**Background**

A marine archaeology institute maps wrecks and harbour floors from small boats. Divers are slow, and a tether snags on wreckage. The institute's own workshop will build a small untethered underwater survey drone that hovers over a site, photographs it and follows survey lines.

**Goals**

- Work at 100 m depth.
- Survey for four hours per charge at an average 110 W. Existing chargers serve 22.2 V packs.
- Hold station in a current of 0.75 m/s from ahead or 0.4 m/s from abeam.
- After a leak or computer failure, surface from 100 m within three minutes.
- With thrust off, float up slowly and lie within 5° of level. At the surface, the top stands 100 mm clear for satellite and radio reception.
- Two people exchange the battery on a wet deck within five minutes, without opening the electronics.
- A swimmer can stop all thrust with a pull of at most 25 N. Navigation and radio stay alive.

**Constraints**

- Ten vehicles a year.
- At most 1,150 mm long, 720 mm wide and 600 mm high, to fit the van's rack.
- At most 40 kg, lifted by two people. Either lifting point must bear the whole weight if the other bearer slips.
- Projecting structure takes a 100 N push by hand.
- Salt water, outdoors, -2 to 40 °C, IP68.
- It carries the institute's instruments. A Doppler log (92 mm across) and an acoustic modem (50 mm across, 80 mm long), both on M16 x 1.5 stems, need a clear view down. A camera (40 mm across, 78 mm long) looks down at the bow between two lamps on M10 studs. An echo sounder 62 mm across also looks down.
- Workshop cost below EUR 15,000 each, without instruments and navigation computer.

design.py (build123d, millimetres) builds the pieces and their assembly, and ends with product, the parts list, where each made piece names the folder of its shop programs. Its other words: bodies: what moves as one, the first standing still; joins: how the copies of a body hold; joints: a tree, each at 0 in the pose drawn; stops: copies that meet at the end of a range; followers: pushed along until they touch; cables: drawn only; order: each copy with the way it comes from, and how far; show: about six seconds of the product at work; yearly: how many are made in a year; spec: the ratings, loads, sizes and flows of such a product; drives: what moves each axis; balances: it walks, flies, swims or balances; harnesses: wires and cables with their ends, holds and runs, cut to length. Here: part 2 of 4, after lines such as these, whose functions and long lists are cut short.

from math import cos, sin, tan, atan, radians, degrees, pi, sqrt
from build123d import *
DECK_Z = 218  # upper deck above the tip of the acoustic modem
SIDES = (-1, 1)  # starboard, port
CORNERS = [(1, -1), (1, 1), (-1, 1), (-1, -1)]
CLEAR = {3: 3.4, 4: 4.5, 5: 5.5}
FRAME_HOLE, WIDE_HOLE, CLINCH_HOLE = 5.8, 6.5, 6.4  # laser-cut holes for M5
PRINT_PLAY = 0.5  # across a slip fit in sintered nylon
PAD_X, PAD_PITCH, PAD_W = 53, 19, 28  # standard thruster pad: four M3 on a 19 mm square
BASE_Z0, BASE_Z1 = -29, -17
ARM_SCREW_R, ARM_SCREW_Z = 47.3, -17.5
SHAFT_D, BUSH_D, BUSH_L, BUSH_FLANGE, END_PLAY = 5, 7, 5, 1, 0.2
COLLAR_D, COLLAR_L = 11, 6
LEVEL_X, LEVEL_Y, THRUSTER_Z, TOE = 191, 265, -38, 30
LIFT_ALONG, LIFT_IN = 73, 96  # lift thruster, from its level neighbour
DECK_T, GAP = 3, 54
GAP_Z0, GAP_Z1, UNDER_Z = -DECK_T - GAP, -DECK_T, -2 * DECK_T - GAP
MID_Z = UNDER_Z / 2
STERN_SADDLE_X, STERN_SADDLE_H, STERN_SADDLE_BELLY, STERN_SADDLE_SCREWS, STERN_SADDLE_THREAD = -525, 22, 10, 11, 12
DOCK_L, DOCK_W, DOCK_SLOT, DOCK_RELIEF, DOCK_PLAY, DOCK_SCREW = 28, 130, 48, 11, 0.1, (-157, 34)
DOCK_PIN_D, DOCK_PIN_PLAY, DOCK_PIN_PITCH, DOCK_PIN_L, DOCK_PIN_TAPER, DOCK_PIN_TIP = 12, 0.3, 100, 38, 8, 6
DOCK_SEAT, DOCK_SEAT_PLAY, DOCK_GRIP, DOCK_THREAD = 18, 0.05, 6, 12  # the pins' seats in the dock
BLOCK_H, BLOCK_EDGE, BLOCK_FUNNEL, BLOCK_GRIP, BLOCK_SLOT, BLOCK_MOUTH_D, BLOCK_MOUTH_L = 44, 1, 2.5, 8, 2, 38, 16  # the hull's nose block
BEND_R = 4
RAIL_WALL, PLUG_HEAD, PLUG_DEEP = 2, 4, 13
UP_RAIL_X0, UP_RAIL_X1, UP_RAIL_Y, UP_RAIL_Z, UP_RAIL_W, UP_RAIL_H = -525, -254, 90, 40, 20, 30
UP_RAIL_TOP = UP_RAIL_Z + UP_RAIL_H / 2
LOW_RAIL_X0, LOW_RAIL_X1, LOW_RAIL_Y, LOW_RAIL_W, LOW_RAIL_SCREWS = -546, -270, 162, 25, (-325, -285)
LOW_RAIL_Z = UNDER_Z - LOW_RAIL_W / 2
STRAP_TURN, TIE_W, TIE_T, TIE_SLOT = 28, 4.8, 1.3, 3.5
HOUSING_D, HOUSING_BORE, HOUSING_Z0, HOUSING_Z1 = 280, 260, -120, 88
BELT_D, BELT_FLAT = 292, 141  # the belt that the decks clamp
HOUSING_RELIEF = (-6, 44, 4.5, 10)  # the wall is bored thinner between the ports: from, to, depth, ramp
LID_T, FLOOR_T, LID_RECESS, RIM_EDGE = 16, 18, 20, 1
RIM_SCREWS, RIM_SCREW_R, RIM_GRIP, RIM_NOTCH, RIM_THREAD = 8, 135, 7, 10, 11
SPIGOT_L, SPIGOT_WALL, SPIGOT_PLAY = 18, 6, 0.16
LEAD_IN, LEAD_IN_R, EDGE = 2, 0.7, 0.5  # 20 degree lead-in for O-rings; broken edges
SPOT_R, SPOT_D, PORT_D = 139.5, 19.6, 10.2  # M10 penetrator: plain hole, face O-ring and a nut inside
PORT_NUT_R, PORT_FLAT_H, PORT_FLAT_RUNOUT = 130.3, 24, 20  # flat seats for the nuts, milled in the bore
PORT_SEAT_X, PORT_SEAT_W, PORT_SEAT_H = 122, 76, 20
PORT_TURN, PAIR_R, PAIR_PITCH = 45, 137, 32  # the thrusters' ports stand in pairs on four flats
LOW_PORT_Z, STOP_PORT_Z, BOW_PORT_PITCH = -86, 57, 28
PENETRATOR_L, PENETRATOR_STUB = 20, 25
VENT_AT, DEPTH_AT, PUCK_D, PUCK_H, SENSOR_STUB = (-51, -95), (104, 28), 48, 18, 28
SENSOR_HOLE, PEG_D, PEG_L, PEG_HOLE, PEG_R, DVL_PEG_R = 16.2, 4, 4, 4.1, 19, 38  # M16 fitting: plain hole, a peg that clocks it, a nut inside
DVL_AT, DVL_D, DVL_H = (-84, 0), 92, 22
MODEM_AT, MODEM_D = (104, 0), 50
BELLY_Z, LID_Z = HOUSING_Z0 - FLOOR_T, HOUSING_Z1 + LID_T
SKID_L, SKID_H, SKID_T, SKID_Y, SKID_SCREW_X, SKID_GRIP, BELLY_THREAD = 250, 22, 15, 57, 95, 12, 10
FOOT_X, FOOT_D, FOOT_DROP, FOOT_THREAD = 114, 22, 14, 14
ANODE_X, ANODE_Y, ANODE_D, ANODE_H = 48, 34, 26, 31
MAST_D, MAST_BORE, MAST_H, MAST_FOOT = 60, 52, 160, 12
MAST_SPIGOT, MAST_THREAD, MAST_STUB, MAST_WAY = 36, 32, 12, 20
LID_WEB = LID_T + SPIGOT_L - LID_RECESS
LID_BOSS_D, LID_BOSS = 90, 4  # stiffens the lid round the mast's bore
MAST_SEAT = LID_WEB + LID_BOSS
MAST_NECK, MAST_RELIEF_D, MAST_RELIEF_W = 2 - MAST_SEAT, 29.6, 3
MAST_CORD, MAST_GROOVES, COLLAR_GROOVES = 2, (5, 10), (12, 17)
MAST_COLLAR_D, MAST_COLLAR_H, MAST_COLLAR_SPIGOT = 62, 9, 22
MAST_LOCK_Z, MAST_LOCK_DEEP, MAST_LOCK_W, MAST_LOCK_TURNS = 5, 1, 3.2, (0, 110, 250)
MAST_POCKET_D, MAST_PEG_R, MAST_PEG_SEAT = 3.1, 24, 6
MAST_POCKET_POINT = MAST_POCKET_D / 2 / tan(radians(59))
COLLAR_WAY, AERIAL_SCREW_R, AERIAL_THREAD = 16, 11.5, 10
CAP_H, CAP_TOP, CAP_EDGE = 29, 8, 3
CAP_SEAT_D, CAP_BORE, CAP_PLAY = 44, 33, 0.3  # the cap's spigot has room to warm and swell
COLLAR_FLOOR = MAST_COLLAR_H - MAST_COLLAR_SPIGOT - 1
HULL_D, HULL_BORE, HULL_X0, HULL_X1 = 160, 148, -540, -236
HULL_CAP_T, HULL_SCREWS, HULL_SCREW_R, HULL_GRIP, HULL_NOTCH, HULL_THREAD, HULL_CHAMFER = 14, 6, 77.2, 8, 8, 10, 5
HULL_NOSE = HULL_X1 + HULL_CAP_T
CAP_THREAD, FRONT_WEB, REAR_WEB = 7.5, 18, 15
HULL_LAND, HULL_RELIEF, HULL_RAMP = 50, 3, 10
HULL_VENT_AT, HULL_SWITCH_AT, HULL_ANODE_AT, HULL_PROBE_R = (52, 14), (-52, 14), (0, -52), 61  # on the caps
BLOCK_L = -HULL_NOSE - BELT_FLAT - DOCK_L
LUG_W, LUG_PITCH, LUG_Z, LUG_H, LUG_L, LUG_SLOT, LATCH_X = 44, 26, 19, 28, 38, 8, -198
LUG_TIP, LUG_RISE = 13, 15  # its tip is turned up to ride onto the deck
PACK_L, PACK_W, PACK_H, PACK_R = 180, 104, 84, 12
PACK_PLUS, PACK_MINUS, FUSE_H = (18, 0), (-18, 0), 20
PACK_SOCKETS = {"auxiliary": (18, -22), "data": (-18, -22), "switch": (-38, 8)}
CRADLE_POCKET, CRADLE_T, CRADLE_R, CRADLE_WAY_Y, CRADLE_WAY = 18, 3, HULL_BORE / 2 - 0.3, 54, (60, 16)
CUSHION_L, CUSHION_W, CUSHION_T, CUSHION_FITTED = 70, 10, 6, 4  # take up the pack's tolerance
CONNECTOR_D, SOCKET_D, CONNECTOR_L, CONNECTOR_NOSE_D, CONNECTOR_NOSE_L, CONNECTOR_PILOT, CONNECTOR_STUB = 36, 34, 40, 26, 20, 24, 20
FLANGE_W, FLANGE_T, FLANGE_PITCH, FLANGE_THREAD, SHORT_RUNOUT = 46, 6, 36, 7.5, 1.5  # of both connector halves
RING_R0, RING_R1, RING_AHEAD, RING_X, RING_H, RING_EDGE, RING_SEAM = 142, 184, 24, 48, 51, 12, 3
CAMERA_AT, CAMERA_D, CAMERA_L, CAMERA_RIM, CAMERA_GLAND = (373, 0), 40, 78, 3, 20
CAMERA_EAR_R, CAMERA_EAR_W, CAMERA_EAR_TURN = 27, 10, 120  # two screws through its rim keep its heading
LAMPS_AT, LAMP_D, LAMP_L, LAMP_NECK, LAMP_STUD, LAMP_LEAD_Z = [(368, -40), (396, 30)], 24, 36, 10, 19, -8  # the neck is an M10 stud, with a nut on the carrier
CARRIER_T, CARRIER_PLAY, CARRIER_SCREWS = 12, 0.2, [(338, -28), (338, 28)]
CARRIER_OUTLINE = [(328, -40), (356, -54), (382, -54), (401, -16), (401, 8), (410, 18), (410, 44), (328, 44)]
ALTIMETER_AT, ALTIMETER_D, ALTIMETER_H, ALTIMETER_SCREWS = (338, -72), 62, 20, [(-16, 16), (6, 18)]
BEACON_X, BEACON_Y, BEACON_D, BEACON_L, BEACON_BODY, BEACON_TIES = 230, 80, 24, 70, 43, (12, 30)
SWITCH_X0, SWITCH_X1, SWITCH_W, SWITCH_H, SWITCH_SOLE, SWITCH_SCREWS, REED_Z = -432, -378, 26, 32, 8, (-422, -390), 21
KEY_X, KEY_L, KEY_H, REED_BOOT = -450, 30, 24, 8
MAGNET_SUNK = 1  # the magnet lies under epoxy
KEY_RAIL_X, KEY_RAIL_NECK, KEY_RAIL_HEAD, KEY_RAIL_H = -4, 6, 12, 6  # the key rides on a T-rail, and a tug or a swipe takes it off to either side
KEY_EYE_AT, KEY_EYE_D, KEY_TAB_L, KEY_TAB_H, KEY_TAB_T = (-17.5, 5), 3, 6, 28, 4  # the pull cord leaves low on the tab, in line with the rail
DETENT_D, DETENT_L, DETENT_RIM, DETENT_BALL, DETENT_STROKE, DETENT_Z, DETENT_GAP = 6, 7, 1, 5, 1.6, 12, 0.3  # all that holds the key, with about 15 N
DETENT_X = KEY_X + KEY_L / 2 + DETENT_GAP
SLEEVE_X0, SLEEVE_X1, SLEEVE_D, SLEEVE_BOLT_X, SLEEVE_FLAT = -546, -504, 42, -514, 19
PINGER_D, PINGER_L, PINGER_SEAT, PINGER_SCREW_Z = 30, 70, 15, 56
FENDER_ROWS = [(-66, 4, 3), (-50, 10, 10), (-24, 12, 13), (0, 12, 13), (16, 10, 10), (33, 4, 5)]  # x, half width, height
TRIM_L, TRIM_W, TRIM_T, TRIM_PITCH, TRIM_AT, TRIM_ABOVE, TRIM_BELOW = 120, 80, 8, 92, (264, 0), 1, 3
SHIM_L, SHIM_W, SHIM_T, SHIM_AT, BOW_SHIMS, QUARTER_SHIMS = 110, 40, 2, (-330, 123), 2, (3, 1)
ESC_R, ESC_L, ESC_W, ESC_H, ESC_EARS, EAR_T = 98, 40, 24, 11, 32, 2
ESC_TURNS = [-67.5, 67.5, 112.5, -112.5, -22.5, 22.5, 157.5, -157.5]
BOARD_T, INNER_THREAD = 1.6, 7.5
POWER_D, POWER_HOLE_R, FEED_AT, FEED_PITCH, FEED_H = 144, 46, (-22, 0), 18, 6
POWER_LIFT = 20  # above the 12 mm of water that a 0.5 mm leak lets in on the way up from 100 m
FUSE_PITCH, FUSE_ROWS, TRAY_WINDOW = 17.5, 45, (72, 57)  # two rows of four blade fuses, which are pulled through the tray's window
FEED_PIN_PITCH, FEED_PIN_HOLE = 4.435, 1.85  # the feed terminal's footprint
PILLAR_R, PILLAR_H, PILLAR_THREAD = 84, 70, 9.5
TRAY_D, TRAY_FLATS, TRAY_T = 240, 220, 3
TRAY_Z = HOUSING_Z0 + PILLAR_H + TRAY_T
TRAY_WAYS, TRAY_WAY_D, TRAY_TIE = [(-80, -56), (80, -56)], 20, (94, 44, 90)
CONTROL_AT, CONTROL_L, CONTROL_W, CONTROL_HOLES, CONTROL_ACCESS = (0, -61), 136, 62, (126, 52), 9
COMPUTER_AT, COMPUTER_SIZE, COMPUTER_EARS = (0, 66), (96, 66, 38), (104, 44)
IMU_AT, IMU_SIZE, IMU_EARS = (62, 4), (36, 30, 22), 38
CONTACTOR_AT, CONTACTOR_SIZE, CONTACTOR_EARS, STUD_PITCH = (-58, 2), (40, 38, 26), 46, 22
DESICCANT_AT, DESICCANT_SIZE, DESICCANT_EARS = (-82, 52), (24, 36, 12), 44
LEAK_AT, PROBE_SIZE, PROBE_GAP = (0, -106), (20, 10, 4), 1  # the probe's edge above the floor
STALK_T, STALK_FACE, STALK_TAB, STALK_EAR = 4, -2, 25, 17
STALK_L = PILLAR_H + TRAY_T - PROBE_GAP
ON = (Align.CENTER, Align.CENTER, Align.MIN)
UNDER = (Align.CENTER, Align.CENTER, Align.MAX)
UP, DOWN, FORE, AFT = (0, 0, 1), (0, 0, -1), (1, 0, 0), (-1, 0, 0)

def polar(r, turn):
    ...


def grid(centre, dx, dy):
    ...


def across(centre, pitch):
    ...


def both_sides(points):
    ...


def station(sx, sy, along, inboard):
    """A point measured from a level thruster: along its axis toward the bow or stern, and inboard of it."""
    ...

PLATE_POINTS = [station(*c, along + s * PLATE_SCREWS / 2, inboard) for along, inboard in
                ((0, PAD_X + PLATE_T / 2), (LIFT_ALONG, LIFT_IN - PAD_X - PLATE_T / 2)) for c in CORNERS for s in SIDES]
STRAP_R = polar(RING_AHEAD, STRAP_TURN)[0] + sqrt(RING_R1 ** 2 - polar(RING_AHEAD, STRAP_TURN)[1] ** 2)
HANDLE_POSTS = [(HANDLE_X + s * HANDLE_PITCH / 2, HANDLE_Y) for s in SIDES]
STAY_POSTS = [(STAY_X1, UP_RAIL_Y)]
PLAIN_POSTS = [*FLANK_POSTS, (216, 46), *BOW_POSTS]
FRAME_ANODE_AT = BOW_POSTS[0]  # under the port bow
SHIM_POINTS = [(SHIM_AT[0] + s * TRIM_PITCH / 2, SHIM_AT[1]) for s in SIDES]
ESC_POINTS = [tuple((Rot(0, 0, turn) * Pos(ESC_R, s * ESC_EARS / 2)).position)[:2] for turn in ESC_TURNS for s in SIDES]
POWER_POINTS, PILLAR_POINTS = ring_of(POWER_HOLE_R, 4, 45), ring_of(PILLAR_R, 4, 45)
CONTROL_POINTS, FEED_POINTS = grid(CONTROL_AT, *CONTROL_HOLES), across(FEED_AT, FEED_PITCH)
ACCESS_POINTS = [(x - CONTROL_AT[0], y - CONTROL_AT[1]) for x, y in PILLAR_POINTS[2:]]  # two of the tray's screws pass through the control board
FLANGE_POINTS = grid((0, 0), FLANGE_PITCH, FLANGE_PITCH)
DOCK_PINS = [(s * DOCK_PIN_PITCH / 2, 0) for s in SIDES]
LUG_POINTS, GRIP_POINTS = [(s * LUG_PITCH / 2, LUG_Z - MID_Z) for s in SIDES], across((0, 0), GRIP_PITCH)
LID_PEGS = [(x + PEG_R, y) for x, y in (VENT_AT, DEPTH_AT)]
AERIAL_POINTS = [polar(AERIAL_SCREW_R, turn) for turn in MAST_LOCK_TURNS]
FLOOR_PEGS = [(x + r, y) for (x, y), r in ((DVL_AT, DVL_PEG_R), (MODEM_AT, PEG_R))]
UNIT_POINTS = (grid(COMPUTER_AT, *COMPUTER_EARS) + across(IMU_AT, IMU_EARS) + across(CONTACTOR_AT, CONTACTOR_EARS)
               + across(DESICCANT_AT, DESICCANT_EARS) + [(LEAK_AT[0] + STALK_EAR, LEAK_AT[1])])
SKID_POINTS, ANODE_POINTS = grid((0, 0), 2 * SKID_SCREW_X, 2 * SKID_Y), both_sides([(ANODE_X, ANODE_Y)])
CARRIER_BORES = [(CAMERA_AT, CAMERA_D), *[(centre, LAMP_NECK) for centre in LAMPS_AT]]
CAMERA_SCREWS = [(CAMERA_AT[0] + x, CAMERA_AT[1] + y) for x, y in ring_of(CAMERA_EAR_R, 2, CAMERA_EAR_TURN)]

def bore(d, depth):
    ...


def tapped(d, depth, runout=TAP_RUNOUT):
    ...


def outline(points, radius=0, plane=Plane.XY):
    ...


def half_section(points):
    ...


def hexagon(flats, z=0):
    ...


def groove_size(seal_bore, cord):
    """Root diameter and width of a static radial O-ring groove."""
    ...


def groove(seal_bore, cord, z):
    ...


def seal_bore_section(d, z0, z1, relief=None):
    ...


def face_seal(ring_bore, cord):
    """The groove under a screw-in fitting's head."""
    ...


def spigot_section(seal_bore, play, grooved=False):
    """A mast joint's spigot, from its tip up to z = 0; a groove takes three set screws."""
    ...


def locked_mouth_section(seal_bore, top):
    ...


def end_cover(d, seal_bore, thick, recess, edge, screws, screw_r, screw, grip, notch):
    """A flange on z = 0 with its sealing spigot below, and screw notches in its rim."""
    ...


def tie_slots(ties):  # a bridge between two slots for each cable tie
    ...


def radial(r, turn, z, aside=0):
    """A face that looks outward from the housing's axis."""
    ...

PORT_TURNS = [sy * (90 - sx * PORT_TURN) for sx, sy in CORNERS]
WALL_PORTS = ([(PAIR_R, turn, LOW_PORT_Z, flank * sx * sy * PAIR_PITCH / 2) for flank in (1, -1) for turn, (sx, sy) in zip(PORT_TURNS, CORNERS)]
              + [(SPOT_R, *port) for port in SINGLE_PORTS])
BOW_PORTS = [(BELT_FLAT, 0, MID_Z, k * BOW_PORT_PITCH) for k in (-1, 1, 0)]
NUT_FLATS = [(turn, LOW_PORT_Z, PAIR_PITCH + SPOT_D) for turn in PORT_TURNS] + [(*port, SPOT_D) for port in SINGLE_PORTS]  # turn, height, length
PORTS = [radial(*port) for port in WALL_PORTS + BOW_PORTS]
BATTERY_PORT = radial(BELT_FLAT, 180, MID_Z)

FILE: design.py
def make_housing_tube():
    r, belt = HOUSING_D / 2, BELT_D / 2
    with BuildPart() as tube:
        revolve(half_section([(r - EDGE, HOUSING_Z0), (r, HOUSING_Z0 + EDGE), (r, GAP_Z0), (belt, GAP_Z0), (belt, GAP_Z1), (r, GAP_Z1),
                              (r, HOUSING_Z1 - EDGE), (r - EDGE, HOUSING_Z1), *seal_bore_section(HOUSING_BORE, HOUSING_Z0, HOUSING_Z1, HOUSING_RELIEF)]), Axis.Z)
        with Locations(radial(BELT_FLAT, 0, MID_Z), BATTERY_PORT):
            Box(r, GAP + 2, 10, align=ON, mode=Mode.SUBTRACT)
        with Locations(*[radial(PAIR_R, turn, LOW_PORT_Z) for turn in PORT_TURNS]):
            Box(r, PORT_FLAT_H, 10, align=ON, mode=Mode.SUBTRACT)
        for turn, z, length in NUT_FLATS:
            with BuildSketch(Plane.XY.offset(z)), PolarLocations(PORT_NUT_R - PORT_FLAT_RUNOUT, 1, turn):
                SlotCenterToCenter(length, 2 * PORT_FLAT_RUNOUT, rotation=90)
            extrude(amount=PORT_FLAT_H / 2, both=True, mode=Mode.SUBTRACT)
        with Locations(*PORTS):
            Cylinder(SPOT_D / 2, 2, align=ON, mode=Mode.SUBTRACT)
            bore(PORT_D, 18)
        with Locations(BATTERY_PORT):
            bore(CONNECTOR_PILOT, 18)
            with Locations(*FLANGE_POINTS):
                tapped(4, FLANGE_THREAD, SHORT_RUNOUT)
        with Locations(Pos(0, 0, HOUSING_Z1), Pos(0, 0, HOUSING_Z0) * Rot(180, 0, 0)), PolarLocations(RIM_SCREW_R, RIM_SCREWS):
            tapped(4, RIM_THREAD)
    return tube.part


def make_bow_port_seat():  # gives the nuts of the three bow penetrators a flat seat in the bore
    with BuildPart() as bar:
        with BuildSketch():
            Circle(HOUSING_BORE / 2)
            with Locations((PORT_SEAT_X, 0)):
                Rectangle(PORT_SEAT_H, PORT_SEAT_W, align=(Align.MIN, Align.CENTER), mode=Mode.INTERSECT)
        extrude(amount=PORT_SEAT_H / 2, both=True)
        with Locations(Plane.YZ.offset(HOUSING_BORE / 2)), GridLocations(BOW_PORT_PITCH, 0, 3, 1):
            bore(PORT_D + 0.8, PORT_SEAT_H)
    return bar.part


def make_housing_lid():
    with BuildPart() as lid:
        add(end_cover(HOUSING_D, HOUSING_BORE, LID_T, LID_RECESS, RIM_EDGE, RIM_SCREWS, RIM_SCREW_R, 4, RIM_GRIP, RIM_NOTCH))
        with Locations((0, 0, LID_T - LID_WEB)):
            Cylinder(LID_BOSS_D / 2, LID_BOSS, align=UNDER)
        Hole(MAST_SPIGOT / 2)
        with Locations((0, 0, LID_T)):
            Cone(MAST_SPIGOT / 2, MAST_SPIGOT / 2 + LEAD_IN_R, LEAD_IN, align=UNDER, mode=Mode.SUBTRACT)
        with Locations(VENT_AT, DEPTH_AT):
            Hole(SENSOR_HOLE / 2)
        with Locations((0, 0, LID_T)), Locations(*LID_PEGS):
            bore(PEG_HOLE, PEG_L + 1)
        with Locations((MAST_PEG_R, 0, LID_T)):
            bore(PEG_D, MAST_PEG_SEAT)
            bore(PEG_D - 0.2, MAST_PEG_SEAT + 1)
    return lid.part


def make_housing_floor():
    """Drawn with its wet face up, and turned over about x when fitted."""
    with BuildPart() as floor:
        add(end_cover(HOUSING_D, HOUSING_BORE, FLOOR_T, SPIGOT_L, RIM_EDGE, RIM_SCREWS, RIM_SCREW_R, 4, RIM_GRIP, RIM_NOTCH))
        with Locations(DVL_AT, MODEM_AT):
            Hole(SENSOR_HOLE / 2)
        with Locations((0, 0, FLOOR_T)), Locations(*FLOOR_PEGS):
            bore(PEG_HOLE, PEG_L + 1)
        with Locations((0, 0, FLOOR_T)), Locations(*SKID_POINTS, *ANODE_POINTS):
            tapped(5, BELLY_THREAD)
        with Locations(Rot(180, 0, 0)):
            with Locations(*ESC_POINTS, *POWER_POINTS):
                tapped(3, INNER_THREAD)
            with Locations(*PILLAR_POINTS):
                tapped(4, PILLAR_THREAD)
    return floor.part


def make_skid():
    a = SKID_L / 2
    with BuildPart() as skid:
        with BuildSketch() as side:
            add(outline([(-a, 0), (-a, -SKID_H), (-42, -SKID_H), (-42, -SKID_H - 18), (-4, -SKID_H), (a, -SKID_H), (a, 0)]))
            fillet(side.vertices().group_by(Axis.Y)[1], 4.5)
            fillet(side.vertices().sort_by(Axis.Y)[0], 1.5)
        extrude(amount=SKID_T)
        with Locations(Plane((0, -SKID_H, SKID_T / 2), FORE, (0, -1, 0))):
            with GridLocations(2 * SKID_SCREW_X, 0, 2, 1):
                bore(CLEAR[5], SKID_H)
                bore(10, SKID_H - SKID_GRIP)
            with GridLocations(2 * FOOT_X, 0, 2, 1):
                tapped(5, FOOT_THREAD)
    return skid.part


def make_mast_tube():
    r, spigot, thread, end = MAST_D / 2, (MAST_SPIGOT - SPIGOT_PLAY) / 2, MAST_THREAD / 2, -MAST_SEAT - MAST_STUB
    neck = MAST_NECK
    with BuildPart() as mast:
        revolve(half_section([(MAST_WAY / 2, end), (thread - 1, end), (thread, end + 1), (thread, neck - MAST_RELIEF_W), (MAST_RELIEF_D / 2, neck - MAST_RELIEF_W),
                              (MAST_RELIEF_D / 2, neck), (spigot - EDGE, neck), (spigot, neck + EDGE), (spigot, 0), (r, 0), (r, MAST_H),
                              *locked_mouth_section(MAST_BORE, MAST_H), (MAST_BORE / 2, MAST_FOOT), (MAST_WAY / 2, MAST_FOOT)]), Axis.Z)
        for z in MAST_GROOVES:
            revolve(groove(MAST_SPIGOT, MAST_CORD, -z), Axis.Z, mode=Mode.SUBTRACT)
        with Locations(*[radial(r, turn, MAST_H - MAST_LOCK_Z) for turn in MAST_LOCK_TURNS]):
            bore(3, 6)
        with Locations((MAST_PEG_R, 0)):
            Cylinder(PEG_HOLE / 2, PEG_L + 1, align=ON, mode=Mode.SUBTRACT)
    return mast.part


def make_mast_collar():
    r = MAST_COLLAR_D / 2
    with BuildPart() as collar:
        revolve(half_section([(COLLAR_WAY / 2, -MAST_COLLAR_SPIGOT), *spigot_section(MAST_BORE, SPIGOT_PLAY), (r, 0), (r, MAST_COLLAR_H),
                              *locked_mouth_section(CAP_SEAT_D, MAST_COLLAR_H), (CAP_SEAT_D / 2, COLLAR_FLOOR), (COLLAR_WAY / 2, COLLAR_FLOOR)]), Axis.Z)
        for z in COLLAR_GROOVES:
            revolve(groove(MAST_BORE, MAST_CORD, -z), Axis.Z, mode=Mode.SUBTRACT)
        with Locations(*[radial(r, turn, MAST_COLLAR_H - MAST_LOCK_Z) for turn in MAST_LOCK_TURNS]):
            bore(3, 10)
        with Locations(*[radial(MAST_BORE / 2 - MAST_LOCK_DEEP, turn, -MAST_LOCK_Z) for turn in MAST_LOCK_TURNS]):  # a pocket for each of the mast's set screws
            Cylinder(MAST_POCKET_D / 2, MAST_LOCK_DEEP, align=ON, mode=Mode.SUBTRACT)
            Cone(0, MAST_POCKET_D / 2, MAST_POCKET_POINT, align=UNDER, mode=Mode.SUBTRACT)
        with Locations(*AERIAL_POINTS):
            Hole(CLEAR[3] / 2)
    return collar.part


def make_mast_cap():  # plugs into the collar as that does into the mast: two O-rings and three set screws
    r, inner, ceiling = MAST_COLLAR_D / 2, CAP_BORE / 2, CAP_H - CAP_TOP
    with BuildPart() as cap:
        revolve(half_section([(inner, -MAST_COLLAR_SPIGOT), *spigot_section(CAP_SEAT_D, CAP_PLAY, grooved=True), (r, 0), (r, CAP_H), (0, CAP_H), (0, ceiling), (inner, ceiling)]), Axis.Z)
        fillet(cap.edges().filter_by(GeomType.CIRCLE).sort_by(Axis.Z)[-1], CAP_EDGE)
        for z in COLLAR_GROOVES:
            revolve(groove(CAP_SEAT_D, MAST_CORD, -z), Axis.Z, mode=Mode.SUBTRACT)
    return cap.part


# ---------------------------------------------------------------- battery hull

def make_hull_tube():
    r, length = HULL_D / 2, HULL_X1 - HULL_X0
    inside = seal_bore_section(HULL_BORE, 0, length, (HULL_LAND, length - HULL_LAND, HULL_RELIEF, HULL_RAMP))
    with BuildPart() as tube:
        revolve(half_section([(r - EDGE, 0), (r, EDGE), (r, length - EDGE), (r - EDGE, length), *inside]), Axis.Z)
        with Locations(Pos(0, 0, length), Rot(180, 0, 0)), PolarLocations(HULL_SCREW_R, HULL_SCREWS):
            tapped(3, HULL_THREAD)
    return tube.part


def hull_cap(web):
    return end_cover(HULL_D, HULL_BORE, HULL_CAP_T, SPIGOT_L + HULL_CAP_T - web, HULL_CHAMFER, HULL_SCREWS, HULL_SCREW_R, 3, HULL_GRIP, HULL_NOTCH)


def make_hull_front_cap():
    with BuildPart() as cap:
        add(hull_cap(FRONT_WEB))
        Hole(CONNECTOR_PILOT / 2)
        with Locations((0, 0, HULL_CAP_T)):
            with Locations(*FLANGE_POINTS):
                tapped(4, FLANGE_THREAD)
            with Locations(*LUG_POINTS, *DOCK_PINS, HULL_ANODE_AT):
                tapped(5, BELLY_THREAD)
    return cap.part


def make_hull_rear_cap():
    with BuildPart() as cap:
        add(hull_cap(REAR_WEB))
        with Locations(HULL_VENT_AT, HULL_SWITCH_AT):
            Hole(PORT_D / 2)
        with Locations((0, 0, HULL_CAP_T)), Locations(*GRIP_POINTS):
            tapped(5, CAP_THREAD)
    return cap.part


def make_dock_pin():  # two of them, sheltered between the decks, centre and clock the hull before the connector meets
    r, seat = (DOCK_PIN_D - DOCK_PIN_PLAY) / 2, (DOCK_PIN_D - DOCK_SEAT_PLAY) / 2
    with BuildPart() as pin:
        revolve(half_section([(0, -DOCK_SEAT), (seat - EDGE, -DOCK_SEAT), (seat, EDGE - DOCK_SEAT), (seat, -EDGE), (r, 0),
                              (r, DOCK_PIN_L - DOCK_PIN_TAPER), (DOCK_PIN_TIP / 2, DOCK_PIN_L), (0, DOCK_PIN_L)]), Axis.Z)
        with Locations(Pos(0, 0, -DOCK_SEAT) * Rot(180, 0, 0)):
            tapped(5, DOCK_THREAD)
    return pin.part


def make_hull_nose_block():
    """Centred on the supply socket, it stands ahead of socket, lug and anode, and takes the knock when the hull is set down.
    One pin enters a round hole and the other a slot, so that their pitch can't bind"""
    with BuildPart() as block:
        Box(DOCK_W, BLOCK_H, BLOCK_L, align=ON)
        chamfer(block.edges().group_by(Axis.Z)[-1], BLOCK_EDGE)
        with BuildSketch(Plane.XY.offset(BLOCK_GRIP)):
            with Locations(DOCK_PINS[0]):
                Circle(DOCK_PIN_D / 2)
            with Locations(DOCK_PINS[1]):
                SlotCenterToCenter(BLOCK_SLOT, DOCK_PIN_D)
        extrude(amount=BLOCK_L, mode=Mode.SUBTRACT)
        chamfer(block.faces().sort_by(Axis.Z)[-1].inner_wires().edges(), BLOCK_FUNNEL)
        Box(DOCK_SLOT, BLOCK_H, DOCK_RELIEF, align=ON, mode=Mode.SUBTRACT)
        with Locations((0, 0, BLOCK_L)):
            CounterBoreHole((SOCKET_D + DOCK_PLAY) / 2, BLOCK_MOUTH_D / 2, BLOCK_MOUTH_L)
        with Locations(*DOCK_PINS):
            Hole(CLEAR[5] / 2)
    return block.part


def make_hull_lug():
    (c, s), knee = polar(1, LUG_RISE), (LUG_L - DECK_T * tan(radians(LUG_RISE / 2)), DECK_T)
    tip = (LUG_L + LUG_TIP * c, LUG_TIP * s)
    with BuildPart() as lug:
        with BuildSketch(Plane.XZ) as side:
            Polygon((0, 0), (LUG_L, 0), tip, (tip[0] - DECK_T * s, tip[1] + DECK_T * c), knee, (DECK_T, DECK_T), (DECK_T, LUG_H), (0, LUG_H), align=None)
            for corner, radius in (((DECK_T, DECK_T), BEND_R), (knee, BEND_R), ((0, 0), BEND_R + DECK_T), ((LUG_L, 0), BEND_R + DECK_T)):
                fillet(side.vertices().sort_by_distance((*corner, 0))[0], radius)
        extrude(amount=LUG_W / 2, both=True)
        with BuildSketch(), Locations((LATCH_X - HULL_NOSE, 0)):
            SlotOverall(LUG_SLOT, WIDE_HOLE)
        extrude(amount=DECK_T, mode=Mode.SUBTRACT)
        with Locations(Plane.YZ), Locations((0, LUG_Z)), GridLocations(LUG_PITCH, 0, 2, 1):
            Hole(FRAME_HOLE / 2)
    return lug.part


def make_battery_cradle():  # cups one end of the pack; its skirt bears on the cap's spigot
    r, skirt = CRADLE_R, (HULL_X1 - HULL_X0 - PACK_L) / 2 - SPIGOT_L - CUSHION_FITTED
    with BuildPart() as cradle:
        revolve(half_section([(0, 0), (r - CRADLE_T, 0), (r - CRADLE_T, -CRADLE_POCKET), (r - 1, -CRADLE_POCKET), (r, 1 - CRADLE_POCKET), (r, skirt - 1),
                              (r - 1, skirt), (r - CRADLE_T, skirt), (r - CRADLE_T, CRADLE_T), (0, CRADLE_T)]), Axis.Z)
        with BuildSketch():
            RectangleRounded(PACK_W + 2 * CRADLE_T, PACK_H + 2 * CRADLE_T, PACK_R + CRADLE_T)
            RectangleRounded(PACK_W + 1, PACK_H + 1, PACK_R, mode=Mode.SUBTRACT)
        extrude(amount=-CRADLE_POCKET)
        with BuildSketch():
            RectangleRounded(PACK_W - 6, PACK_H - 2 * CUSHION_W, PACK_R)
            with GridLocations(0, 2 * CRADLE_WAY_Y, 1, 2):  # ways for the leads, over and under the pack
                SlotOverall(*CRADLE_WAY)
        extrude(amount=CRADLE_T, mode=Mode.SUBTRACT)
    return cradle.part


# ---------------------------------------------------------------- electronics

def make_tray():
    with BuildPart() as tray:
        with BuildSketch():
            Circle(TRAY_D / 2)
            Rectangle(TRAY_FLATS, TRAY_D + 2, mode=Mode.INTERSECT)  # passes the penetrators' stems
            RectangleRounded(*TRAY_WINDOW, 4, mode=Mode.SUBTRACT)  # way to the fuses, and for the feed and the pulse loom
            for s, (x, y) in zip(SIDES, TRAY_WAYS):  # open to the rim, so that the tray goes down past the looms
                SlotCenterPoint((s * TRAY_FLATS / 2, y), (x, y), TRAY_WAY_D, mode=Mode.SUBTRACT)
            with Locations(LEAK_AT):
                Circle(TRAY_WAY_D / 2, mode=Mode.SUBTRACT)
            add(tie_slots([TRAY_TIE]), mode=Mode.SUBTRACT)
            with Locations(*PILLAR_POINTS):
                Circle(CLEAR[4] / 2, mode=Mode.SUBTRACT)
            with Locations(*CONTROL_POINTS, *UNIT_POINTS):
                Circle(3 / 2, mode=Mode.SUBTRACT)
        extrude(amount=TRAY_T)
    return tray.part


def make_probe_stalk():  # holds the leak probe at the floor, and draws out through the tray like a dipstick
    with BuildPart() as stalk:
        with BuildSketch():
            Circle(TRAY_WAY_D / 2 + 2)
            with Locations((STALK_EAR / 2, 0)):
                SlotCenterToCenter(STALK_EAR, 9)
            with Locations((STALK_EAR, 0)):
                Circle(CLEAR[3] / 2, mode=Mode.SUBTRACT)
        extrude(amount=EAR_T)
        Cylinder((TRAY_WAY_D - PRINT_PLAY) / 2, TRAY_T, align=UNDER)
        chamfer(stalk.edges().group_by(Axis.Z)[0], 1)
        with Locations((0, STALK_FACE, -STALK_L)):
            Box(6, TRAY_WAY_D, 2 * STALK_L, align=(Align.CENTER, Align.MIN, Align.MIN), mode=Mode.SUBTRACT)  # way for the lead
            Box(PROBE_SIZE[1], STALK_T, STALK_L + STALK_TAB, align=(Align.CENTER, Align.MAX, Align.MIN))
    return stalk.part


def make_power_board():
    with BuildPart() as board:
        Cylinder(POWER_D / 2, BOARD_T, align=ON)
        with Locations(*POWER_POINTS):
            Hole(1.6)
        with Locations(*FEED_POINTS), GridLocations(FEED_PIN_PITCH, FEED_PIN_PITCH, 3, 3):
            Hole(FEED_PIN_HOLE / 2)
    return board.part


def make_control_board():
    with BuildPart() as board:
        Box(CONTROL_L, CONTROL_W, BOARD_T, align=ON)
        with GridLocations(*CONTROL_HOLES, 2, 2):
            Hole(1.6)
        with Locations(*ACCESS_POINTS):
            Hole(CONTROL_ACCESS / 2)
    return board.part


# ---------------------------------------------------------------- fittings

def make_bow_carrier():
    with BuildPart() as carrier:
        extrude(outline(CARRIER_OUTLINE, 8), CARRIER_T)
        with Locations(*CARRIER_SCREWS):
            Hole(5 / 2)
        with Locations(*CAMERA_SCREWS):
            Hole(4 / 2)
        for centre, d in CARRIER_BORES:
            with Locations(centre):
                Hole((d + CARRIER_PLAY) / 2)
    return carrier.part


def key_rail(x, z, play=0):
    neck, head, middle, top = (KEY_RAIL_NECK + play) / 2, (KEY_RAIL_HEAD + play) / 2, (KEY_RAIL_H - play) / 2, KEY_RAIL_H + play
    half = [(neck, 0), (neck, middle), (head, middle), (head, top)]
    return half_section([(x + u, z + v) for u, v in half] + [(x - u, z + v) for u, v in half[::-1]])


def make_switch_housing():
    with BuildPart() as housing:
        with Locations(((SWITCH_X0 + SWITCH_X1) / 2, 0)):
            Box(SWITCH_X1 - SWITCH_X0, SWITCH_W, SWITCH_H, align=ON)
        fillet(housing.edges().filter_by_position(Axis.Z, 1, SWITCH_H), 6)
        with Locations((KEY_X + 3, 0)):  # sole for the key
            Box(KEY_L + 8, UP_RAIL_W, SWITCH_SOLE, align=ON)
        extrude(key_rail(KEY_X + KEY_RAIL_X, SWITCH_SOLE), UP_RAIL_W / 2, both=True)
        chamfer([e for e in housing.edges().filter_by(Axis.Z) if e.center().X < SWITCH_X0 - 1 and e.center().Z > SWITCH_SOLE], 1)
        with Locations(Pos(DETENT_X + DETENT_RIM, 0, DETENT_Z) * Rot(0, -90, 0)):
            Box(DETENT_D + 4, DETENT_D + 4, DETENT_L, align=UNDER)
            bore(DETENT_D + 0.2, DETENT_L - EDGE)
        with Locations(*[Pos(x, 0) * Rot(180, 0, 0) for x in SWITCH_SCREWS]):
            bore(5, SWITCH_SOLE)
        with Locations(Plane.YZ.offset(SWITCH_X1)), Locations((0, REED_Z)):
            bore(8 + PRINT_PLAY, SWITCH_X1 - SWITCH_X0 - 3)
    return housing.part


def make_magnet_key():
    with BuildPart() as key:
        Box(KEY_L, SWITCH_W, KEY_H, align=ON)
        fillet(key.edges().filter_by_position(Axis.Z, 1, KEY_H), 3)
        extrude(key_rail(KEY_RAIL_X, 0, PRINT_PLAY), SWITCH_W, both=True, mode=Mode.SUBTRACT)
        with Locations(Plane.YZ.offset(KEY_L / 2)), Locations((0, REED_Z - SWITCH_SOLE)):
            bore(10 + PRINT_PLAY, 5 + MAGNET_SUNK)
        dimple = DETENT_BALL / 2 * (sqrt(2) - 1) + DETENT_STROKE - DETENT_GAP
        with Locations(Plane.YZ.offset(KEY_L / 2)), Locations((0, DETENT_Z - SWITCH_SOLE)):
            Cone(EDGE, dimple, dimple - EDGE, align=UNDER, mode=Mode.SUBTRACT)
        with BuildSketch(Plane.XZ):
            with Locations((-KEY_L / 2 - KEY_TAB_L, EDGE)):
                RectangleRounded(KEY_TAB_L + 2, KEY_TAB_H, 2.5, align=Align.MIN)
            with Locations(KEY_EYE_AT):
                Circle(KEY_EYE_D / 2, mode=Mode.SUBTRACT)
        extrude(amount=KEY_TAB_T / 2, both=True)
    return key.part

def make_pinger_sleeve():
    with BuildPart() as sleeve:
        with BuildSketch(Plane.YZ.offset(SLEEVE_X0)):
            Circle(SLEEVE_D / 2)
        extrude(amount=SLEEVE_X1 - SLEEVE_X0)
        chamfer(sleeve.edges().filter_by(GeomType.CIRCLE), 1)
        with BuildSketch(Plane.YZ.offset(UP_RAIL_X0)):
            Rectangle(UP_RAIL_W + PRINT_PLAY, UP_RAIL_H + PRINT_PLAY)
            offset(amount=-RAIL_WALL - PRINT_PLAY, mode=Mode.SUBTRACT)  # leaves a core under the bolt
        extrude(amount=SLEEVE_D, mode=Mode.SUBTRACT)
        with Locations(Pos(SLEEVE_X0, 0) * Rot(0, -90, 0)):
            bore(PINGER_D + PRINT_PLAY, PINGER_SEAT)
        with Locations((SLEEVE_BOLT_X, 0)):
            Hole(CLEAR[5] / 2)
            with Locations(Rot(0, 0, 0), Rot(180, 0, 0)), Locations((0, 0, -SLEEVE_FLAT)):
                bore(13, 5)
    return sleeve.part


def make_rail_fender():
    with BuildPart() as fender:
        for x, half, height in FENDER_ROWS:
            with BuildSketch(Plane.YZ.offset(x)):
                with BuildLine():
                    Spline((half, 0), (0, height), (-half, 0), tangents=[(0, 1), (0, -1)])
                    Line((-half, 0), (half, 0))
                make_face()
        loft()
    return fender.part


def tie(inner, width, head_at):
    """A strap drawn tight round a section in the XZ plane."""
    with BuildPart() as strap:
        with BuildSketch(Plane.XZ):
            add(inner)
            offset(amount=TIE_T)
            with Locations(head_at):
                Rectangle(7, 5, align=(Align.CENTER, Align.MAX))
            add(inner, mode=Mode.SUBTRACT)
        extrude(amount=width / 2, both=True)
    return strap.part


def make_float_strap():
    jog = HOUSING_D / 2 + 9
    with BuildSketch() as inner:
        add(outline([(RING_R0, 0), (jog, 0), (jog, -DECK_T), (STRAP_R, -DECK_T), (STRAP_R, 2 * RING_H), (RING_R0, 2 * RING_H)]))
        fillet(inner.vertices().sort_by_distance((STRAP_R, 2 * RING_H, 0))[0], RING_EDGE)
    return tie(inner.sketch, TIE_W, (STRAP_R - 35, -DECK_T))


def make_beacon_tie():
    with BuildSketch() as inner:
        Circle(BEACON_D / 2)
        Rectangle(BEACON_D, BEACON_D / 2 + DECK_T, align=(Align.CENTER, Align.MAX))
    return tie(inner.sketch, TIE_W, (0, -BEACON_D / 2 - DECK_T))


def make_fender_tie():
    half, height = LOW_RAIL_W / 2, FENDER_ROWS[3][2]
    with BuildSketch() as inner:
        add(outline([(-half, -LOW_RAIL_W), (half, -LOW_RAIL_W), (half, height + 0.4), (-half, height + 0.4)]))
        fillet(inner.vertices().group_by(Axis.Y)[-1], half - 1)
    return tie(inner.sketch, 9, (0, -LOW_RAIL_W))


# ---------------------------------------------------------------- bought units

def screw_in(section, thread, stub, ring_bore, cord, flats=0):
    """A sealed fitting: its body stands on z = 0, and its threaded stub points down."""
    with BuildPart() as fitting:
        revolve(half_section([(0, -stub), (thread / 2 - EDGE, -stub), (thread / 2, EDGE - stub), (thread / 2, 0), *section, (0, section[-1][1])]), Axis.Z)
        if flats:
            extrude(hexagon(flats), 7)
        revolve(face_seal(ring_bore, cord), Axis.Z, mode=Mode.SUBTRACT)
    return fitting.part


PORT_SEAL, SENSOR_SEAL, FLANGE_SEAL = (11, 1.5), (22, 2), (30, 2)  # O-ring bore and cord


def pegged(section, peg_r=PEG_R):
    """An M16 fitting whose peg keeps it from turning."""
    with BuildPart() as fitting:
        add(screw_in(section, 16, SENSOR_STUB, *SENSOR_SEAL))
        with Locations((peg_r, 0)):
            Cylinder(PEG_D / 2, PEG_L, align=UNDER)
    return fitting.part


def make_penetrator():
    return screw_in([(6.5, 0), (6.5, PENETRATOR_L - 3), (5, PENETRATOR_L)], 10, PENETRATOR_STUB, *PORT_SEAL, 16)


def make_hull_vent():
    return screw_in([(7, 0), (7, 13), (6, 14)], 10, PENETRATOR_STUB, *PORT_SEAL, 16)


def make_main_switch():
    return screw_in([(6, 0), (6, 10), (9, 10), (9, 21), (8, 22)], 10, PENETRATOR_STUB, *PORT_SEAL, 16)


def make_vent_valve():
    r = PUCK_D / 2
    return pegged([(r, 0), (r, PUCK_H - 1), (r - 1, PUCK_H), (5, PUCK_H), (5, PUCK_H - 11)])


def make_vent_plug():
    with BuildPart() as plug:
        revolve(half_section([(0, -8), (5, -8), (5, 0), (13, 0), (13, 4), (7, 9), (6, 14), (3, 15), (3, 18), (0, 18)]), Axis.Z)
        with Locations((0, 0, 20)):
            Sphere(4.5)
    return plug.part


def make_depth_sensor():
    r = PUCK_D / 2
    return pegged([(r, 0), (r, PUCK_H - 1), (r - 1, PUCK_H), (8, PUCK_H), (7, PUCK_H + 3), (3, PUCK_H + 3), (3, PUCK_H)])


def make_modem():
    r, length = MODEM_D / 2, DECK_Z + BELLY_Z
    return pegged([(r, 0), (r, 24), (r - 1, 25), (r, 26), (r, length - 4), (r - 1, length - 1.5), (r - 4, length)])


def make_doppler_log():
    r = DVL_D / 2
    with BuildPart() as log:
        add(pegged([(r, 0), (r, DVL_H - 10), (12, DVL_H)], DVL_PEG_R))
        with PolarLocations(27, 4, 45), Locations(Pos(0, 0, DVL_H - 7) * Rot(0, 22.5, 0)):  # four slanted beams
            Cylinder(14, 10)
    return log.part


def flanged(section):
    """A connector half: square flange on z = 0, with a face seal, four screw holes and a pilot below."""
    pilot = CONNECTOR_PILOT / 2 - 0.05
    with BuildPart() as half:
        revolve(half_section([(0, -CONNECTOR_STUB), (pilot - EDGE, -CONNECTOR_STUB), (pilot, EDGE - CONNECTOR_STUB), (pilot, 0), *section, (0, section[-1][1])]), Axis.Z)
        with BuildSketch():
            RectangleRounded(FLANGE_W, FLANGE_W, 5)
            with Locations(*FLANGE_POINTS):
                Circle(CLEAR[4] / 2, mode=Mode.SUBTRACT)
        extrude(amount=FLANGE_T)
        revolve(face_seal(*FLANGE_SEAL), Axis.Z, mode=Mode.SUBTRACT)
    return half.part


def make_battery_socket():
    r, mouth = SOCKET_D / 2, CONNECTOR_NOSE_D / 2 + 0.3
    return flanged([(r, 0), (r, CONNECTOR_L), (mouth + 1.7, CONNECTOR_L), (mouth, CONNECTOR_L - 3), (mouth, CONNECTOR_L - CONNECTOR_NOSE_L)])


def make_battery_plug():
    r, nose, tip = CONNECTOR_D / 2, CONNECTOR_NOSE_D / 2, CONNECTOR_L + CONNECTOR_NOSE_L
    return flanged([(r, 0), (r, CONNECTOR_L - 1), (r - 1, CONNECTOR_L), (nose, CONNECTOR_L), (nose, tip - 2), (nose - 2, tip)])


def turned(section):
    with BuildPart() as unit:
        revolve(half_section([(0, section[0][1]), *section, (0, section[-1][1])]), Axis.Z)
    return unit.part


def make_camera():
    r = CAMERA_D / 2
    with BuildPart() as camera:
        add(turned([(r - 5, 2 - CAMERA_L), (r - 4, -CAMERA_L), (r - 1, -CAMERA_L), (r, 1 - CAMERA_L), (r, -51), (r - 1, -50), (r, -49), (r, 0), (r + 3, 0), (r + 3, CAMERA_RIM)]))
        with BuildSketch():
            SlotCenterToCenter(2 * CAMERA_EAR_R, CAMERA_EAR_W, rotation=CAMERA_EAR_TURN)
            with PolarLocations(CAMERA_EAR_R, 2, CAMERA_EAR_TURN):
                Circle(CLEAR[4] / 2, mode=Mode.SUBTRACT)
        extrude(amount=CAMERA_RIM)
    return camera.part


def make_camera_gland():
    with BuildPart() as gland:
        add(turned([(4.5, CAMERA_RIM), (4.5, 10), (6, 11), (6, CAMERA_GLAND - 3), (4, CAMERA_GLAND)]))
        extrude(hexagon(13, CAMERA_RIM), 2.5)
        extrude(hexagon(13, 11), 5)
    return gland.part


def make_lamp():
    r = LAMP_D / 2
    return turned([(6, -LAMP_L - 5), (9, -LAMP_L), (r - 1, -LAMP_L), (r, 1 - LAMP_L), (r, 0), (LAMP_NECK / 2, 0), (LAMP_NECK / 2, LAMP_STUD - 1), (LAMP_NECK / 2 - 1, LAMP_STUD)])


def make_altimeter():
    r = ALTIMETER_D / 2
    with BuildPart() as altimeter:
        add(turned([(r - 12, -ALTIMETER_H), (r - 4, 6 - ALTIMETER_H), (r, -7), (r, 0)]))
        with Locations(*ALTIMETER_SCREWS):
            bore(5, 11)
    return altimeter.part


def make_beacon():
    r = BEACON_D / 2
    return turned([(r - 2, 0), (r, 2), (r, BEACON_BODY - 1), (r - 2, BEACON_BODY)])


def make_beacon_lens():
    r = BEACON_D / 2
    return turned([(r - 2, BEACON_BODY), (r - 3, BEACON_L - 8), (4, BEACON_L)])


PINGER_SCREWS = [radial(PINGER_D / 2 + 1, turn, PINGER_SCREW_Z) for turn in range(0, 360, 90)]  # round its end cap


def make_pinger():
    r = PINGER_D / 2
    with BuildPart() as pinger:
        add(turned([(r - 1, 0), (r, 1), (r, PINGER_L - 24), (r + 2, PINGER_L - 22), (r + 2, PINGER_L - 6), (r - 5, PINGER_L)]))
        with Locations(*PINGER_SCREWS):
            Cylinder(4, 2, align=ON, mode=Mode.SUBTRACT)
            bore(4, 10)
    return pinger.part


def make_aerial():
    with BuildPart() as aerial:
        add(turned([(15, 0), (15, 30), (13, 31), (13, 37), (8, 41)]))
        with Locations(*AERIAL_POINTS):
            Cylinder(3 / 2, AERIAL_THREAD, align=ON, mode=Mode.SUBTRACT)
    return aerial.part


def make_detent():
    r = DETENT_D / 2
    with BuildPart() as sleeve:
        add(turned([(r, -DETENT_L), (r, -DETENT_RIM), (r + EDGE, -DETENT_RIM), (r + EDGE, 0)]))
        bore(DETENT_BALL + 0.1, DETENT_L - EDGE)
    return sleeve.part


def make_detent_ball():
    with BuildPart() as ball:
        with Locations((0, 0, DETENT_STROKE - DETENT_BALL / 2)):
            Sphere(DETENT_BALL / 2)
    return ball.part


def make_reed_switch():
    return turned([(3, -REED_BOOT), (4, 0), (4, SWITCH_X1 - SWITCH_X0 - 3)])


def make_foot():
    r = FOOT_D / 2
    return turned([(r - 2, -FOOT_DROP), (r, 2 - FOOT_DROP), (r, 6 - FOOT_DROP), (4, 7 - FOOT_DROP), (4, 0), (2.5, 0), (2.5, FOOT_THREAD - 2)])


def make_anode():
    with BuildPart() as anode:
        Cylinder(ANODE_D / 2, ANODE_H, align=ON)
        fillet(anode.edges().sort_by(Axis.Z)[-1], 6)
        with Locations((0, 0, ANODE_H)):
            CounterBoreHole(CLEAR[5] / 2, 5, ANODE_H - SKID_GRIP)
    return anode.part


def make_battery():
    with BuildPart() as pack:
        with BuildSketch():
            RectangleRounded(PACK_W, PACK_H, PACK_R)
        extrude(amount=-PACK_L)
        with Locations(PACK_MINUS):
            Cylinder(7, FUSE_H, align=ON)
            Cylinder(2.5, FUSE_H + 8, align=ON)
        with Locations(PACK_PLUS):  # takes the fuse
            bore(5, 10)
        with Locations(*PACK_SOCKETS.values()):
            Box(10, 9, SOCKET_H, align=ON)
    return pack.part


def make_main_fuse():
    return turned([(2.5, -8), (2.5, 0), (9, 0), (9, FUSE_H), (2.5, FUSE_H), (2.5, FUSE_H + 8)])


def make_feed_terminal():
    with BuildPart() as terminal:
        Box(11, 11, FEED_H, align=ON)
        with GridLocations(FEED_PIN_PITCH, FEED_PIN_PITCH, 3, 3):
            Box(1.1, 1.1, BOARD_T + 1, align=UNDER)
        Cylinder(2.5, FEED_H + 8, align=ON)
    return terminal.part


def cased_unit(size, ears):
    """A boxed unit with screw ears on its sole."""
    with BuildPart() as unit:
        Box(*size, align=ON)
        fillet(unit.edges().filter_by(Axis.Z), 2)
        with BuildSketch(), Locations(*ears):
            RectangleRounded(9, 9, 0.4)
            Circle(CLEAR[3] / 2, mode=Mode.SUBTRACT)
        extrude(amount=EAR_T)
    return unit.part


ESC_LEAD_X, ESC_LEADS, SOCKET_H = 12, 6, 3
COMPUTER_SOCKETS = {"supply": (-32, -20), "serial": (14, -20), "mast": (-24, 14), "inertial": (6, 14), "camera": (34, 14)}


def make_speed_controller():  # its leads are potted in, so that water on the floor finds no socket
    return cased_unit((ESC_L, ESC_W, ESC_H), across((0, 0), ESC_EARS))


def make_computer():
    with BuildPart() as unit:
        add(cased_unit(COMPUTER_SIZE, grid((0, 0), *COMPUTER_EARS)))
        with Locations((0, 0, COMPUTER_SIZE[2])), Locations(*COMPUTER_SOCKETS.values()):
            Box(22, 12, SOCKET_H, align=ON)
    return unit.part


def make_inertial_unit():
    return cased_unit(IMU_SIZE, across((0, 0), IMU_EARS))


def make_desiccant():
    return cased_unit(DESICCANT_SIZE, across((0, 0), DESICCANT_EARS))


def make_contactor():
    with BuildPart() as unit:
        add(cased_unit(CONTACTOR_SIZE, across((0, 0), CONTACTOR_EARS)))
        with Locations((0, 0, CONTACTOR_SIZE[2])), GridLocations(STUD_PITCH, STUD_PITCH, 2, 2):
            Cylinder(2.5, 8, align=ON)
    return unit.part


def make_pad(length, width, height):
    with BuildPart() as pad:
        Box(length, width, height, align=ON)
        fillet(pad.edges().filter_by(Axis.Z), 2)
    return pad.part


# ---------------------------------------------------------------- standard parts

BUTTON_HEAD = {2.9: (5.5, 2.4), 3: (5.7, 1.65), 4: (7.6, 2.2), 5: (9.5, 2.75)}
CAP_HEAD = {3: 5.5, 4: 7, 5: 8.5}


def make_button_screw(d, length):
    head, high = BUTTON_HEAD[d]
    with BuildPart() as screw:
        Cylinder(head / 2, high, align=ON)
        fillet(screw.edges().sort_by(Axis.Z)[-1], 0.7 * high)
        Cylinder(d / 2, length, align=UNDER)
        extrude(hexagon(0.6 * d, high), -0.6 * high, mode=Mode.SUBTRACT)
    return screw.part


def make_cap_screw(d, length):
    with BuildPart() as screw:
        Cylinder(CAP_HEAD[d] / 2, d, align=ON)
        Cylinder(d / 2, length, align=UNDER)
        extrude(hexagon(0.8 * d, d), -0.6 * d, mode=Mode.SUBTRACT)
    return screw.part


def make_hexagon_bolt(d, length):
    with BuildPart() as bolt:
        extrude(hexagon(1.6 * d), 0.7 * d)
        Cylinder(d / 2, length, align=UNDER)
    return bolt.part


def make_set_screw(d, length):
    with BuildPart() as screw:
        Cylinder(d / 2, length, align=UNDER)
        extrude(hexagon(d / 2), -1.2, mode=Mode.SUBTRACT)
    return screw.part


def make_thumb_screw(d, length):
    return turned([(d / 2, -length), (d / 2, 0), (d, 0), (d, 1.5 * d), (2 * d, 1.5 * d), (2 * d, 2.3 * d)])


def make_dowel(d, length):
    return turned([(0.4 * d, 0), (d / 2, 0.1 * d), (d / 2, length - 0.1 * d), (0.4 * d, length)])


def make_wing_nut():
    with BuildPart() as nut:
        Cone(5, 4, 6.5, align=ON)
        for s in SIDES:
            extrude(outline([(s * x, z) for x, z in ((3, 1.5), (9.5, 6), (12.8, 11.5), (8.5, 13.2), (3, 6))], 1, Plane.XZ), 1, both=True)
        Hole(5 / 2)
    return nut.part


def make_nut(d, flats, height):
    with BuildPart() as nut:
        extrude(hexagon(flats), height)
        Hole(d / 2)
    return nut.part


def make_clinch_nut():
    with BuildPart() as nut:
        Cylinder(4.35, 2, align=ON)
        Cylinder(CLINCH_HOLE / 2, 0.9, align=UNDER)
        Hole(2.5)
    return nut.part


def make_insert(d, length):
    with BuildPart() as insert:
        Cylinder((d + 1) / 2, length, align=UNDER)
        Hole(d / 2)
    return insert.part


def make_tray_pillar(d, flats, length, stud):
    with BuildPart() as standoff:
        extrude(hexagon(flats), length)
        Cylinder(d / 2, stud, align=UNDER)
        with Locations((0, 0, length)):
            bore(d, stud)
    return standoff.part


STANDOFF_M = 3  # both threads, major diameter
STANDOFF_PITCH = 0.5  # thread pitch
STANDOFF_L = 10  # length of the hexagon, the height that it gives
STANDOFF_STUD = 6  # stud length
STANDOFF_AF = 5.5  # width across flats
STANDOFF_DEPTH = 6  # female thread depth


def make_board_standoff(length):
    up, down = (Align.CENTER, Align.CENTER, Align.MIN), (Align.CENTER, Align.CENTER, Align.MAX)
    with BuildPart() as standoff:
        Cylinder(0.59 * STANDOFF_AF, length, align=up)
        chamfer(standoff.edges().filter_by(GeomType.CIRCLE), 0.08 * STANDOFF_AF)  # turned ends, which cut the hexagon's corners
        with BuildSketch():
            RegularPolygon(STANDOFF_AF / 2, 6, major_radius=False, rotation=30)
        extrude(amount=length, mode=Mode.INTERSECT)
        with Locations((0, 0, length)):
            Cylinder(STANDOFF_M / 2, STANDOFF_DEPTH, align=down, mode=Mode.SUBTRACT)  # female thread, at its major diameter
        Cylinder(STANDOFF_M / 2 - 0.65 * STANDOFF_PITCH, 1.5 * STANDOFF_PITCH, align=down)  # undercut
        with Locations((0, 0, -1.5 * STANDOFF_PITCH)):
            Cylinder(STANDOFF_M / 2, STANDOFF_STUD - 1.5 * STANDOFF_PITCH, align=down)  # stud
        chamfer(standoff.edges().group_by(Axis.Z)[0], 0.6 * STANDOFF_PITCH)
    return standoff.part


def make_o_ring(ring_bore, cord):
    with BuildPart() as ring:
        Torus((ring_bore + cord) / 2, cord / 2)
    return ring.part


def make_stretched_o_ring(seal_bore, cord):
    return make_o_ring(groove_size(seal_bore, cord)[0] - 0.2, cord)


# ---------------------------------------------------------------- places

VEHICLE = Pos(0, 0, DECK_Z)
OVER = Rot(180, 0, 0)


def place(x=0, y=0, z=0):
    return VEHICLE * Pos(x, y, z)


def facing(origin, x_dir, z_dir):
    return VEHICLE * Plane(origin, x_dir, z_dir).location


def from_above(points, z):
    return [place(x, y, z) for x, y in points]


def from_below(points, z):
    return [place(x, y, z) * OVER for x, y in points]


def point(where, x=0, y=0, z=0):
    return [round(v, 3) for v in (where * Pos(x, y, z)).position]


def way(where, x, y, z):
    return [round(v, 5) for v in ((where * Pos(x, y, z)).position - where.position).normalized()]


def at(x, y, z):
    return point(VEHICLE, x, y, z)


def heading(sx, sy, along, inboard):
    return Vector(*station(sx, sy, along, inboard)) - Vector(*station(sx, sy, 0, 0))


AXES = [f"{end} {side} {kind} propeller" for kind in ("level", "lift")
        for end, side in (("fore", "starboard"), ("fore", "port"), ("aft", "port"), ("aft", "starboard"))]
THRUSTERS = ([facing((*station(sx, sy, 0, 0), THRUSTER_Z), heading(sx, sy, 0, 1), heading(sx, sy, -sx, 0)) for sx, sy in CORNERS]
             + [facing((*station(sx, sy, LIFT_ALONG, LIFT_IN), THRUSTER_Z), heading(sx, sy, 0, -1), UP) for sx, sy in CORNERS])
MOTOR_TURNS = [0, -90, -90, 0, 180, 90, 180, 90]  # each motor is clocked in its duct so that its cable leaves inboard
MOTORS = [t * Rot(0, 0, turn) for t, turn in zip(THRUSTERS, MOTOR_TURNS)]
PADS = [Plane(point(t, PAD_X), Vector(UP).cross(Vector(way(t, *FORE))), way(t, *FORE)).location for t in THRUSTERS]
PAD_HOLES = [pad * Pos(x, y) for pad in PADS for x, y in grid((0, 0), PAD_PITCH, PAD_PITCH)]
COLLARS = [m * Pos(0, 0, BASE_Z0 - BUSH_FLANGE - COLLAR_L / 2) for m in MOTORS]
ARM_SCREWS = [t * radial(ARM_SCREW_R, turn, ARM_SCREW_Z) for t in THRUSTERS for turn in range(0, 360, 90)]
LID, FLOOR = place(z=HOUSING_Z1), place(z=HOUSING_Z0) * OVER
MAST, MAST_TOP = place(z=LID_Z), place(z=LID_Z + MAST_H)
MAST_CAP = MAST_TOP * Pos(0, 0, MAST_COLLAR_H)
MAST_LOCKS = [MAST_TOP * radial(MAST_BORE / 2 - MAST_LOCK_DEEP + 5, turn, -MAST_LOCK_Z) for turn in MAST_LOCK_TURNS]
CAP_LOCKS = [MAST_CAP * radial(CAP_SEAT_D / 2 - MAST_LOCK_DEEP + 10, turn, -MAST_LOCK_Z) for turn in MAST_LOCK_TURNS]
HULL_FRONT, HULL_REAR = facing((HULL_X1, 0, MID_Z), (0, 1, 0), FORE), facing((HULL_X0, 0, MID_Z), (0, -1, 0), AFT)
PACK_INSET = (HULL_X1 - HULL_X0 - PACK_L) / 2
PACK = HULL_REAR * Pos(0, 0, -PACK_INSET)  # its terminals face aft, clear of the cap that carries the leads
HULL_PROBE = facing((HULL_X0 + REAR_WEB - HULL_CAP_T, 0, MID_Z - HULL_PROBE_R), (0, 1, 0), FORE)
CRADLES = [cap * Pos(0, 0, CUSHION_FITTED - PACK_INSET) for cap in (HULL_FRONT, HULL_REAR)]
PENETRATORS = [VEHICLE * port for port in PORTS]
PORT_NUTS = [VEHICLE * radial(seat, *port[1:]) * OVER for seat, ports in ((PORT_NUT_R, WALL_PORTS), (PORT_SEAT_X, BOW_PORTS)) for port in ports]
PLUG, SOCKET = VEHICLE * BATTERY_PORT, HULL_FRONT * Pos(0, 0, HULL_CAP_T)
HULL_VENT, HULL_SWITCH = [HULL_REAR * Pos(*p, HULL_CAP_T) for p in (HULL_VENT_AT, HULL_SWITCH_AT)]
VENT, DEPTH = from_above([VENT_AT, DEPTH_AT], LID_Z)
DVL, MODEM = from_below([DVL_AT, MODEM_AT], BELLY_Z)
ESCS = [place(z=HOUSING_Z0) * Rot(0, 0, turn) * Pos(ESC_R, 0) for turn in ESC_TURNS]
COMPUTER, IMU, CONTACTOR = from_above([COMPUTER_AT, IMU_AT, CONTACTOR_AT], TRAY_Z)
FEEDS = from_above(FEED_POINTS, HOUSING_Z0 + POWER_LIFT + BOARD_T)
STALK = place(*LEAK_AT, TRAY_Z)
HOUSING_PROBE = STALK * Plane((0, STALK_FACE, PROBE_SIZE[0] / 2 - STALK_L), UP, (0, 1, 0)).location
CARRIER_Z = GAP_Z1 - CARRIER_T
SWITCH = place(0, -UP_RAIL_Y, UP_RAIL_TOP)
DETENT = SWITCH * Pos(DETENT_X, 0, DETENT_Z) * Rot(0, -90, 0)
PINGER = place(SLEEVE_X0 + PINGER_SEAT, -UP_RAIL_Y, UP_RAIL_Z) * Rot(0, -90, 0)
BEACON = place(BEACON_X, BEACON_Y, DECK_T + BEACON_D / 2) * Rot(0, 90, 0)
TRIM_LEVELS = [GAP_Z0 + k * TRIM_T for k in range(TRIM_ABOVE)] + [UNDER_Z - (k + 1) * TRIM_T for k in range(TRIM_BELOW)]
BOW_STACK = max(TRIM_LEVELS) + TRIM_T
SHIMS = ([place(*TRIM_AT, BOW_STACK + k * SHIM_T) for k in range(BOW_SHIMS)]
         + [place(*centre, UNDER_Z - k * SHIM_T) * Rot(0, 0, 90) * OVER for centre, count in zip(both_sides([SHIM_AT]), QUARTER_SHIMS) for k in range(count)])
SHIM_SCREWS = [place(x, s * y, UNDER_Z - count * SHIM_T) * OVER for s, count in zip(SIDES, QUARTER_SHIMS) for x, y in SHIM_POINTS]
SADDLE_SCREWS = [facing((STERN_SADDLE_X, s * (LOW_RAIL_Y - LOW_RAIL_W / 2 + RAIL_WALL), LOW_RAIL_Z + k * STERN_SADDLE_SCREWS / 2), FORE, (0, s, 0)) for s in SIDES for k in SIDES]
UNDER_SCREWS = PLATE_POINTS + [p for p in both_sides(PLAIN_POSTS + STAY_POSTS + HANDLE_POSTS) if p != FRAME_ANODE_AT]
